Workshops and axle builders fit opposed pairs of tapered roller bearings in wheel hubs and gearboxes. The outer rings (cups) are already in their housings or in stock. They need the matching inner assembly, the cone, which is pressed onto the shaft and runs in that cup.

Fitters handle the cone with greasy hands, often upside down. It must therefore arrive as one unit that loses nothing when lifted or turned over. The cup, seals, lubricant and adjusting nut are supplied by others. The shaft turns and the housing stands still. Each bearing takes radial load and thrust toward its own shaft shoulder only.

The shaft, the shoulder and the cup exist, so their sizes are fixed. Price matters, as this is a catalogue item bought against several equivalents.

| Item | Target or limit |
|---|---|
| Yearly volume | 50,000 |
| Factory cost | at most €4.00 |
| Bore, for a 1 13/16 in shaft seat | 46.038 mm, +0.013/0 |
| Width between shoulder and nut | 17.463 mm, ±0.05 |
| Fillet at the shaft shoulder | 2.8 mm radius |
| Cup raceway | 14° half angle; 70.15 mm diameter at 10 mm from the cone's back face |
| Free space beyond the cone's front face, outside the nut | 2 mm |
| Life at 10 kN equivalent radial load (ISO 281, L10) | at least 150 million revolutions |
| Peak radial load (ISO 76) | 50 kN |
| Peak thrust, not together with peak radial load | 15 kN |
| Shaft speed | up to 5,000 rpm |
| Temperature, in oil or grease | -40 to 120 °C |
| Handling without the cup | nothing comes loose in any position |

**Design reasoning**

**What the shaft and the cup leave open**

1. **The cup fixes the apex.** For true rolling, the cup, the rollers and the inner raceway must be cones with one apex on the axis. The cup puts it 10 + 35.075/tan 14° = 150.7 mm in front of the back face. I can still choose the roller's diameter, length and number. The raceway angle follows from them.

2. **The load on one roller.** With half the rollers loaded, the worst one of 20 carries 4.08 × 50,000/(20 × cos 14°) = 10.5 kN. The 15 kN thrust spreads over all of them: 15/(20 × sin 14°) = 3.1 kN each. The radial peak governs.

**Filling the space between shaft and cup**

3. **Rollers 7.9 mm across the large end, 12.7 mm long.** The diameter is that of the full cone, before its edges are rounded. Their half angle is 1.5°, so the raceway lies at 11° and the roller axes at 12.5°. Under the rollers, the ring's wall is thinnest beside its front rib, at 3.2 mm. Rollers of 9 mm would cut that to about 2.2 mm. With 0.75 mm of hard case on each side, little tough core would be left.

4. **Twenty rollers.** Grinding reliefs leave 10.8 mm of raceway, and the mean roller diameter is 7.57 mm.
   - Static rating: 44 × 0.883 × 20 × 10.8 × 7.57 × cos 14° = 61.6 kN.
   - Dynamic rating: 1.1 × 86 × (10.8 × cos 14°)^(7/9) × 20^(3/4) × 7.57^(29/27) = 49 kN.
   - Life at 10 kN: (49/10)^(10/3) = about 200 million revolutions. Seventeen rollers would reach only about 130 million.
   - Twenty-two would leave 1.5 mm of metal between pockets at the small end, on the inside of the sheet. Punching wants at least 1.5 sheet thicknesses, here 1.8 mm. Twenty leave 2.4 mm.

5. **A cage, not a full set.** Twenty-five rollers would fit without a cage and carry more. But neighbours would rub at twice their surface speed, about 16 m/s at 5,000 rpm, and nothing would hold them when the cone is lifted.

**Keeping load off the ends of the line**

6. **Crowned contact.** A roller's side is straight over its middle 6.7 mm. It then falls away on R120, by 0.02 mm where the 0.7 mm edge radii begin. The raceway has a 0.005 mm crown. At 10.5 kN, spread evenly over 10.8 mm, the pressure is √(973 N/mm × 113,000 MPa/(π × 3.33 mm)) = 3.2 GPa. ISO 76 allows 4.0. The crowns raise the middle somewhat and spare the ends.

7. **A tall rib at the back.** The cup is 3° steeper than the raceway, so load squeezes each roller toward its large end with 10.5 kN × sin 3° = 550 N. A rib of 61.2 mm diameter takes this and keeps the roller straight. The roller's end is a dome of R120. The rib face is set at 11.2°, which puts the contact 120 × tan 1.3° = 2.7 mm from the roller's axis. That is between the end recess (2 mm) and the edge radius (3.2 mm). A rib square to the raceway would move it to 3.1 mm, almost onto the edge.

**Trapping twenty rollers without a cup**

8. **A low rib at the front.** It is 54.6 mm across and 1.0 mm high. A seated roller clears it by 0.2 mm, so it does not rub in use. To slip over it, a roller must move outward by about 0.8 mm.

9. **A sheet steel cage outside the roller centres.** A machined brass cage needs twenty milled pockets, which does not suit €4.00. Moulded polyamide is cheap but ages in hot gear oil at 120 °C. I choose DC01 sheet, 1.21 mm thick. Along the lands each pocket is 0.5 mm narrower than its roller, so no roller passes outward. Bevels of 20° guide the roller with 0.06 mm of play a side, which allows 0.06/sin 20° = 0.18 mm outward.

10. **Bowed bridges for assembly.** The ring must still get past the rollers. The bridges are therefore formed 0.6 mm outward at their lands, which lets the rollers stand back about 0.93 mm, square to their axes. The front rib needs 0.81 mm, so about 0.1 mm is left for errors in forming the cage. A die straightens the bridges afterwards. Widening the whole cage would also work, but closing it would then change the flange and the large ring. Here both are drawn to final size.

11. **Clearances.** The flange opening is 57.8 mm, which leaves 1.6 mm to the front rib. With the cage centred, its wall lies at least 1.2 mm inside the cup's raceway along the rollers.

**Seating on the shaft**

12. The back corner of the bore runs 3 mm along bore and face on R4.5. It clears the 2.8 mm fillet by 0.4 mm halfway round, and by 0.07 mm where the fillet runs out. A 0.8 mm chamfer breaks the bore's front edge.

**Making 50,000 cones and a million rollers**

- **Inner ring, 16MnCr5:** turned from seamless tube in two set-ups, carburized, then ground on faces, bore, raceway and thrust rib, and honed. Carburizing gives a hard skin over a tough core, which suits a press-fitted ring under shock. Grinding needs a relief at each rib, 1.15 and 0.95 mm wide.
- **Rollers, 16MnCr5:** cold headed from wire, tumbled, carburized, ground on side and dome, and superfinished. Heading wastes almost no steel, which matters most in the piece made twenty times per cone. It asks for rounded edges and leaves a shallow recess in the large end. The small end needs no grinding.
- **Cage, DC01:** blanked, drawn, restruck to form bow and bevels, pierced, tumbled and phosphated. The bow rises at about 6° against the wall's 12.5°, so the punch still draws out.
- **Bought parts:** none.

**Order of assembly**

1. Wash everything. Take 20 rollers from one lot sorted to 0.002 mm, so that they share the load.
2. Stand the bowed cage small end down.
3. Load each roller from inside, small end toward the flange.
4. Push the ring in, small end first.
5. Close the bridges in the die.
6. Check count, cage shake, free turning, and height in a master cup. Oil and wrap.

**Check against the brief**

| Target | Verdict |
|---|---|
| Volume | Served by heading, drawing and tube stock; no bought parts |
| Cost, €4.00 | Not costed; headed rollers, the sheet cage and tube stock serve it |
| Bore | Met: 46.038 mm, ground within +0.013/0 |
| Width | Met: 17.463 mm, both faces ground |
| Shaft fillet | Met: cleared all round, by 0.07 mm at the tightest places |
| Cup | Met: 14° and a common apex |
| Space in front | Met: the cage stands out 0.84 mm, about 1.2 mm with end play |
| Life | Met by calculation: about 200 million revolutions |
| Peak radial load | Met by calculation: rating 61.6 kN |
| Peak thrust | Met: 3.1 kN a roller, against 10.5 kN in the radial case |
| 5,000 rpm | To be tested, chiefly for heat at the thrust rib |
| -40 to 120 °C | To be tested |
| Nothing comes loose | To be tested: I estimate 0.56 mm of outward play at worst, against the 0.8 mm needed to escape |

**Trade-offs I accept**

- The pockets grip only along the lands. At their ends they are 0.3 mm wider than the roller, because bridges cannot be bowed next to the end rings.
- Retention depends on the closing die's stroke, which sets the side play.
- The thrust rib's relief is partly finished by the grinding wheel, which leaves small steps in it.

design.py (build123d, millimetres) builds the pieces and their assembly, and ends with product, the parts list, where each made piece names the folder of its shop programs. Its other words: bodies: what moves as one, the first standing still; joints: a tree, each at 0 in the pose drawn; couples: gears, screws, belts and cables; order: each copy with the way it comes from, and how far; show: about six seconds of the product at work; set: formed after fitting; part_of: the larger machine; yearly: how many are made in a year; spec: the ratings, loads, sizes and flows of such a product; aside: pushed off its place meanwhile.

FILE: design.py
"""Tapered roller bearing cone: inner ring, rollers and pressed cage, small end up. The cup is sold apart."""

from math import cos, pi, radians, sin, tan

from build123d import *


# Inner ring
bore_d, bore_plus = 46.038, 0.013  # mates with a standard 1 13/16 in shaft seat; the inch series' tolerance is plus only
width = 17.463
bore_chamfer = 0.8
small_rib_d = 54.6
rib_chamfer = 0.6
back_corner, back_radius = 3, 4.5  # runs 3 along bore and back face, and clears a shaft's fillet of 2.8
thrust_rib_d, thrust_rib_edge = 61.2, 0.2
race_z = 2.6  # where the raceway meets the thrust rib
race_angle = 11
race_crown = 0.005
rib_angle = 11.2  # of the thrust rib's face, so that the domes bear at its middle
end_gap = 0.2  # from a seated roller to the small rib
thrust_relief, small_relief = 1.15, 0.95  # widths of the grinding reliefs at the ribs
relief_ramp, relief_depth, relief_r = 0.25, 0.15, 0.5

# Rollers
rollers = 20
first_roller = 5
cup_angle = 14
roller_d = 7.9  # the rollers of one cone come from one sorted lot, and lie within 0.002 of each other
roller_l = 12.7  # gives the static rating
roller_edge = 0.7
crown_l, crown_r = 3, 120  # the side falls away toward both ends, so that no edge carries load
dome_r = 120  # of the large end
recess_d, recess_floor_d, recess_depth = 4, 3, 0.3  # in the large end

# Cage
sheet = 1.21  # 18 gauge
flange_d, flange_z = 57.8, 18.3
bend_r = 1.5
wall_offset = 1.2  # from the rollers' axes out to the wall
rim_z = 1.2
land_from, land_to = 5.5, 10  # the bridges guide a roller here, counted from its large end
pocket_grip = 0.25  # along the lands a pocket is so much narrower than its roller, each side
pocket_relief = 0.15  # and at its ends so much wider, where the bridges can't stand out
pocket_r = 0.7
side_play, end_play = 0.06, 0.15  # each side of a roller; the closing die's stroke sets the first
bevel_angle = 20  # coined on the bridges' inner edges
bevel_top, bevel_fade = 1.6, 1  # its reach out from the roller's axis on the lands, and at the pocket's ends
bridge_bow = 0.6  # until the bridges are closed in, their lands stand out so far
bow_end = 14  # the bow runs out in the bend; flange and large ring are drawn to size
roller_lift = 0.82  # between bowed bridges the rollers stand back so far, and the small rib passes

# Raceway, rollers and cup are cones with one apex on the axis, so the rollers roll without scrubbing.
roller_angle = (cup_angle - race_angle) / 2
axis_angle = race_angle + roller_angle
taper = tan(radians(roller_angle))
apex_distance = roller_d / 2 / taper
apex_z = race_z + apex_distance * cos(radians(race_angle))
race_r = apex_distance * sin(radians(race_angle))
roller_turns = sin(radians(race_angle)) / sin(radians(roller_angle))  # for one turn of the cage round the ring
track_l = roller_l + end_gap
race_end = track_l - small_relief
seat = Pos(0, 0, apex_z) * Rot(0, -axis_angle, 0) * Pos(0, 0, -apex_distance)
pockets = [Rot(0, 0, first_roller + 360 / rollers * k) * seat for k in range(rollers)]

# Along a pocket: the place, the grip on the roller, the bevel's reach, and the face of the wall that is nearest the roller
stations = [(-end_play, -pocket_relief, bevel_fade, wall_offset),
            (land_from, pocket_grip, bevel_top, wall_offset),
            (land_to, pocket_grip, bevel_top, wall_offset),
            (roller_l + end_play, -pocket_relief, bevel_fade, wall_offset + sheet)]


def track(along, above=0):
    """(r, z) of a point so far up the raceway from the thrust rib, and so far above it."""
    a = radians(race_angle)
    return race_r - along * sin(a) + above * cos(a), race_z + along * cos(a) + above * sin(a)


def raceway(along):
    """(r, z) of a point of the crowned raceway."""
    return track(along, -race_crown * ((2 * along - thrust_relief - race_end) / (race_end - thrust_relief)) ** 2)


def rib_tip(along, d, angle):
    """(r, z) where a rib's face, which rises outward at this angle, reaches the diameter d."""
    r, z = track(along)
    return d / 2, z + (d / 2 - r) * tan(radians(angle))


thrust_tip, small_tip = rib_tip(0, thrust_rib_d, rib_angle), rib_tip(track_l, small_rib_d, race_angle)


def roller_r(z):
    """The radius of a roller's cone, z from its large end."""
    return roller_d / 2 - z * taper


def wall_r(z, offset):
    """Radius at height z of the cone that lies offset outside the rollers' axes."""
    return (apex_z - z) * tan(radians(axis_angle)) + offset / cos(radians(axis_angle))


def wall(z, offset):
    """(r, z) of a point z along a roller, and offset outside its axis."""
    point = (seat * Pos(offset, 0, z)).position
    return point.X, point.Z


def bowed(z, bow):
    """How far a bridge stands out, z along its roller."""
    return bow * min(max(z, 0) / land_from, 1, (bow_end - z) / (bow_end - land_to))


def gape(z, bow):
    """Bridges that stand out lie further apart: so much on each side of a pocket."""
    return pi * bowed(z, bow) / rollers


def corners(sketch, *points):
    return [sketch.vertices().sort_by_distance((*point, 0))[0] for point in points]


def make_inner_ring():
    bore_end, back_in, back_out = (bore_d / 2, back_corner), (bore_d / 2 + back_corner, 0), (thrust_rib_d / 2, 0)
    front_in, front_out = (bore_d / 2, width), (small_rib_d / 2, width)
    thrust_root, small_root = track(0, -relief_depth), track(track_l, -relief_depth)
    low, middle, high = map(raceway, (thrust_relief, (thrust_relief + race_end) / 2, race_end))
    with BuildPart() as ring:
        with BuildSketch(Plane.XZ) as section:
            with BuildLine():
                Polyline(back_in, back_out, thrust_tip, thrust_root, track(thrust_relief - relief_ramp, -relief_depth), low)
                ThreePointArc(low, middle, high)
                Polyline(high, track(race_end + relief_ramp, -relief_depth), small_root, small_tip, front_out, front_in, bore_end)
                RadiusArc(bore_end, back_in, -back_radius)
            make_face()
            fillet(corners(section, thrust_root, small_root), relief_r)
            chamfer(corners(section, front_in), bore_chamfer)
            chamfer(corners(section, front_out, back_out), rib_chamfer)
            chamfer(corners(section, thrust_tip), thrust_rib_edge)
        revolve(axis=Axis.Z)
    return ring.part


def make_roller(stock=0):
    """Stands on its large end. stock lies on the faces that are ground: the side and the dome."""
    dome = lambda r: (r, r ** 2 / (2 * dome_r) - stock)
    drop = crown_l ** 2 / (2 * crown_r)
    mouth, large = dome(recess_d / 2), dome(roller_d / 2 - drop + stock)
    small = (roller_r(roller_l) - drop + stock, roller_l)
    low, high = ((roller_r(z) + stock, z) for z in (crown_l, roller_l - crown_l))
    with BuildPart() as roller:
        with BuildSketch(Plane.XZ) as section:
            with BuildLine():
                side = Line(low, high)
                TangentArc(high, small, tangent=side % 1)
                Polyline(small, (0, roller_l), (0, recess_depth), (recess_floor_d / 2, recess_depth), mouth)
                RadiusArc(mouth, large, -dome_r)
                TangentArc(low, large, tangent=-(side % 0))
            make_face()
            fillet(corners(section, large, small), roller_edge + 2 * stock)
        revolve(axis=Axis.Z)
    return roller.part


def cage_cup(bow):
    """The drawn cup, before its bottom and pockets are pierced."""
    def face(offset, top):
        bridge = [wall(z, offset + bowed(z, bow)) for z in (0, land_from, land_to)]
        corner = offset + bowed((top - bridge[0][1]) / cos(radians(axis_angle)), bow)
        return [(wall_r(rim_z, offset), rim_z), *bridge, (wall_r(top, corner), top), (0, top)]

    inside, outside = face(wall_offset, flange_z - sheet), face(wall_offset + sheet, flange_z)
    with BuildPart() as cup:
        with BuildSketch(Plane.XZ) as section:
            Polygon(*outside, *reversed(inside), align=None)
            fillet(corners(section, inside[-2]), bend_r)
            fillet(corners(section, outside[-2]), bend_r + sheet)
        revolve(axis=Axis.Z)
    return cup.part


def window(bow):
    """A pocket's outline, as seen square to the bearing's axis."""
    side = [(roller_r(z) - grip + gape(z, bow), wall(z, offset + bowed(z, bow))[1]) for z, grip, _, offset in stations]
    with BuildSketch() as outline:
        Polygon(*side, *((-y, z) for y, z in reversed(side)), align=None)
        fillet(outline.vertices(), pocket_r)
    return outline.sketch


def wedge(bow):
    """What the coining of a pocket's two bevels displaces. They are tangent to the roller, but for its play."""
    bevel = radians(bevel_angle)
    with BuildPart() as bevels:
        for z, _, reach, _ in stations:
            foot = (roller_r(z) + side_play) / cos(bevel) + gape(z, bow)
            top = foot - reach * tan(bevel)
            with BuildSketch(Plane(seat * Pos(bowed(z, bow), 0, z))):
                Polygon((0, -foot), (reach, -top), (reach, top), (0, foot), align=None)
        loft(ruled=True)
    return bevels.part


def make_cage(bow=0):
    with BuildPart() as pocket:
        with BuildSketch(Plane.YZ):
            add(window(bow))
        extrude(amount=race_r + roller_d)
        add(wedge(bow))
    with BuildPart() as cage:
        add(cage_cup(bow))
        with Locations((0, 0, flange_z)):
            Hole(flange_d / 2)
        with PolarLocations(0, rollers):
            add(pocket.part, mode=Mode.SUBTRACT)
    return cage.part


if __name__ == "__main__":
    ring, cage, roller = make_inner_ring(), make_cage(), make_roller()
    assembly = Compound(children=[
        Location() * ring,  # Inner ring-1
        Rot(0, 0, first_roller) * cage,  # Cage-1
        *[place * roller for place in pockets],  # Roller
    ])

frames = {n: Plane(place) for n, place in enumerate(pockets, 1)}
carburizing_steel = "case-hardening steel 16MnCr5"
static_rating = 61300  # N, radial, in a cup
roller_load = 4.08 * static_rating / (rollers * cos(radians(cup_angle)))  # on the most loaded roller
rolling = {"drive": "roller 1", "friction": True, "planet": True}
product = {
    "name": "Tapered roller bearing cone, 46.038 mm bore",
    "yearly": 50000,
    "part_of": "wheel hub or gearbox",
    "pieces": {
        "Inner ring": {"folder": "inner_ring", "material": carburizing_steel, "finish": "ground steel"},
        "Roller": {"folder": "roller", "material": carburizing_steel, "finish": "dark grey steel"},
        # The cage is phosphated after tumbling
        "Cage": {"folder": "cage", "material": "steel DC01", "finish": "dark grey phosphated steel", "set": True},
    },
    "bodies": {"ring": ["Inner ring-1"], "cage": ["Cage-1"], **{f"roller {n}": [f"Roller-{n}"] for n in frames}},
    # There are no pivots: the rollers lie in their pockets, and the cage rides on them clear of the ring
    "joints": [
        {"name": "cage", "type": "hinge", "on": "ring", "moves": "cage", "at": [0, 0, width / 2], "axis": [0, 0, 1]},
        *[{"name": f"roller {n}", "type": "hinge", "on": "cage", "moves": f"roller {n}",
           "at": frame.from_local_coords((0, 0, roller_l / 2)), "axis": frame.z_dir} for n, frame in frames.items()],
    ],
    "couples": [
        {"follows": "cage", **rolling, "ratio": 1 / roller_turns, "between": ["Inner ring-1", "Roller-1"]},
        *[{"follows": f"roller {n}", **rolling, "ratio": 1, "between": [f"Roller-{n}", "Inner ring-1"]} for n in frames if n > 1],
    ],
    # The bowed cage is loaded from inside, and the ring goes in small end first. It is done upside down,
    # and the bridges are closed in after the last step
    "order": [
        {"put": ["Cage-1"]},
        *[{"put": [f"Roller-{n}"], "from": -frame.x_dir, "travel": 10} for n, frame in frames.items()],
        {"put": ["Inner ring-1"], "from": [0, 0, -1], "travel": 20,
         "aside": {f"Roller-{n}": frame.x_dir * roller_lift for n, frame in frames.items()}},
    ],
    "show": [{"move": {"roller 1": 360 * roller_turns}, "seconds": 6, "steady": True}],
    "spec": {"size": [72.5, 72.5, flange_z],
             "grams": 202,
             # The cup presses along the roller's whole length; here it is one force at the middle
             "loads": [{"on": "Roller-1", "newtons": roller_load, "way": -frames[1].x_dir - frames[1].z_dir * taper,
                        "at": frames[1].from_local_coords((roller_r(roller_l / 2), 0, roller_l / 2))}]},
}
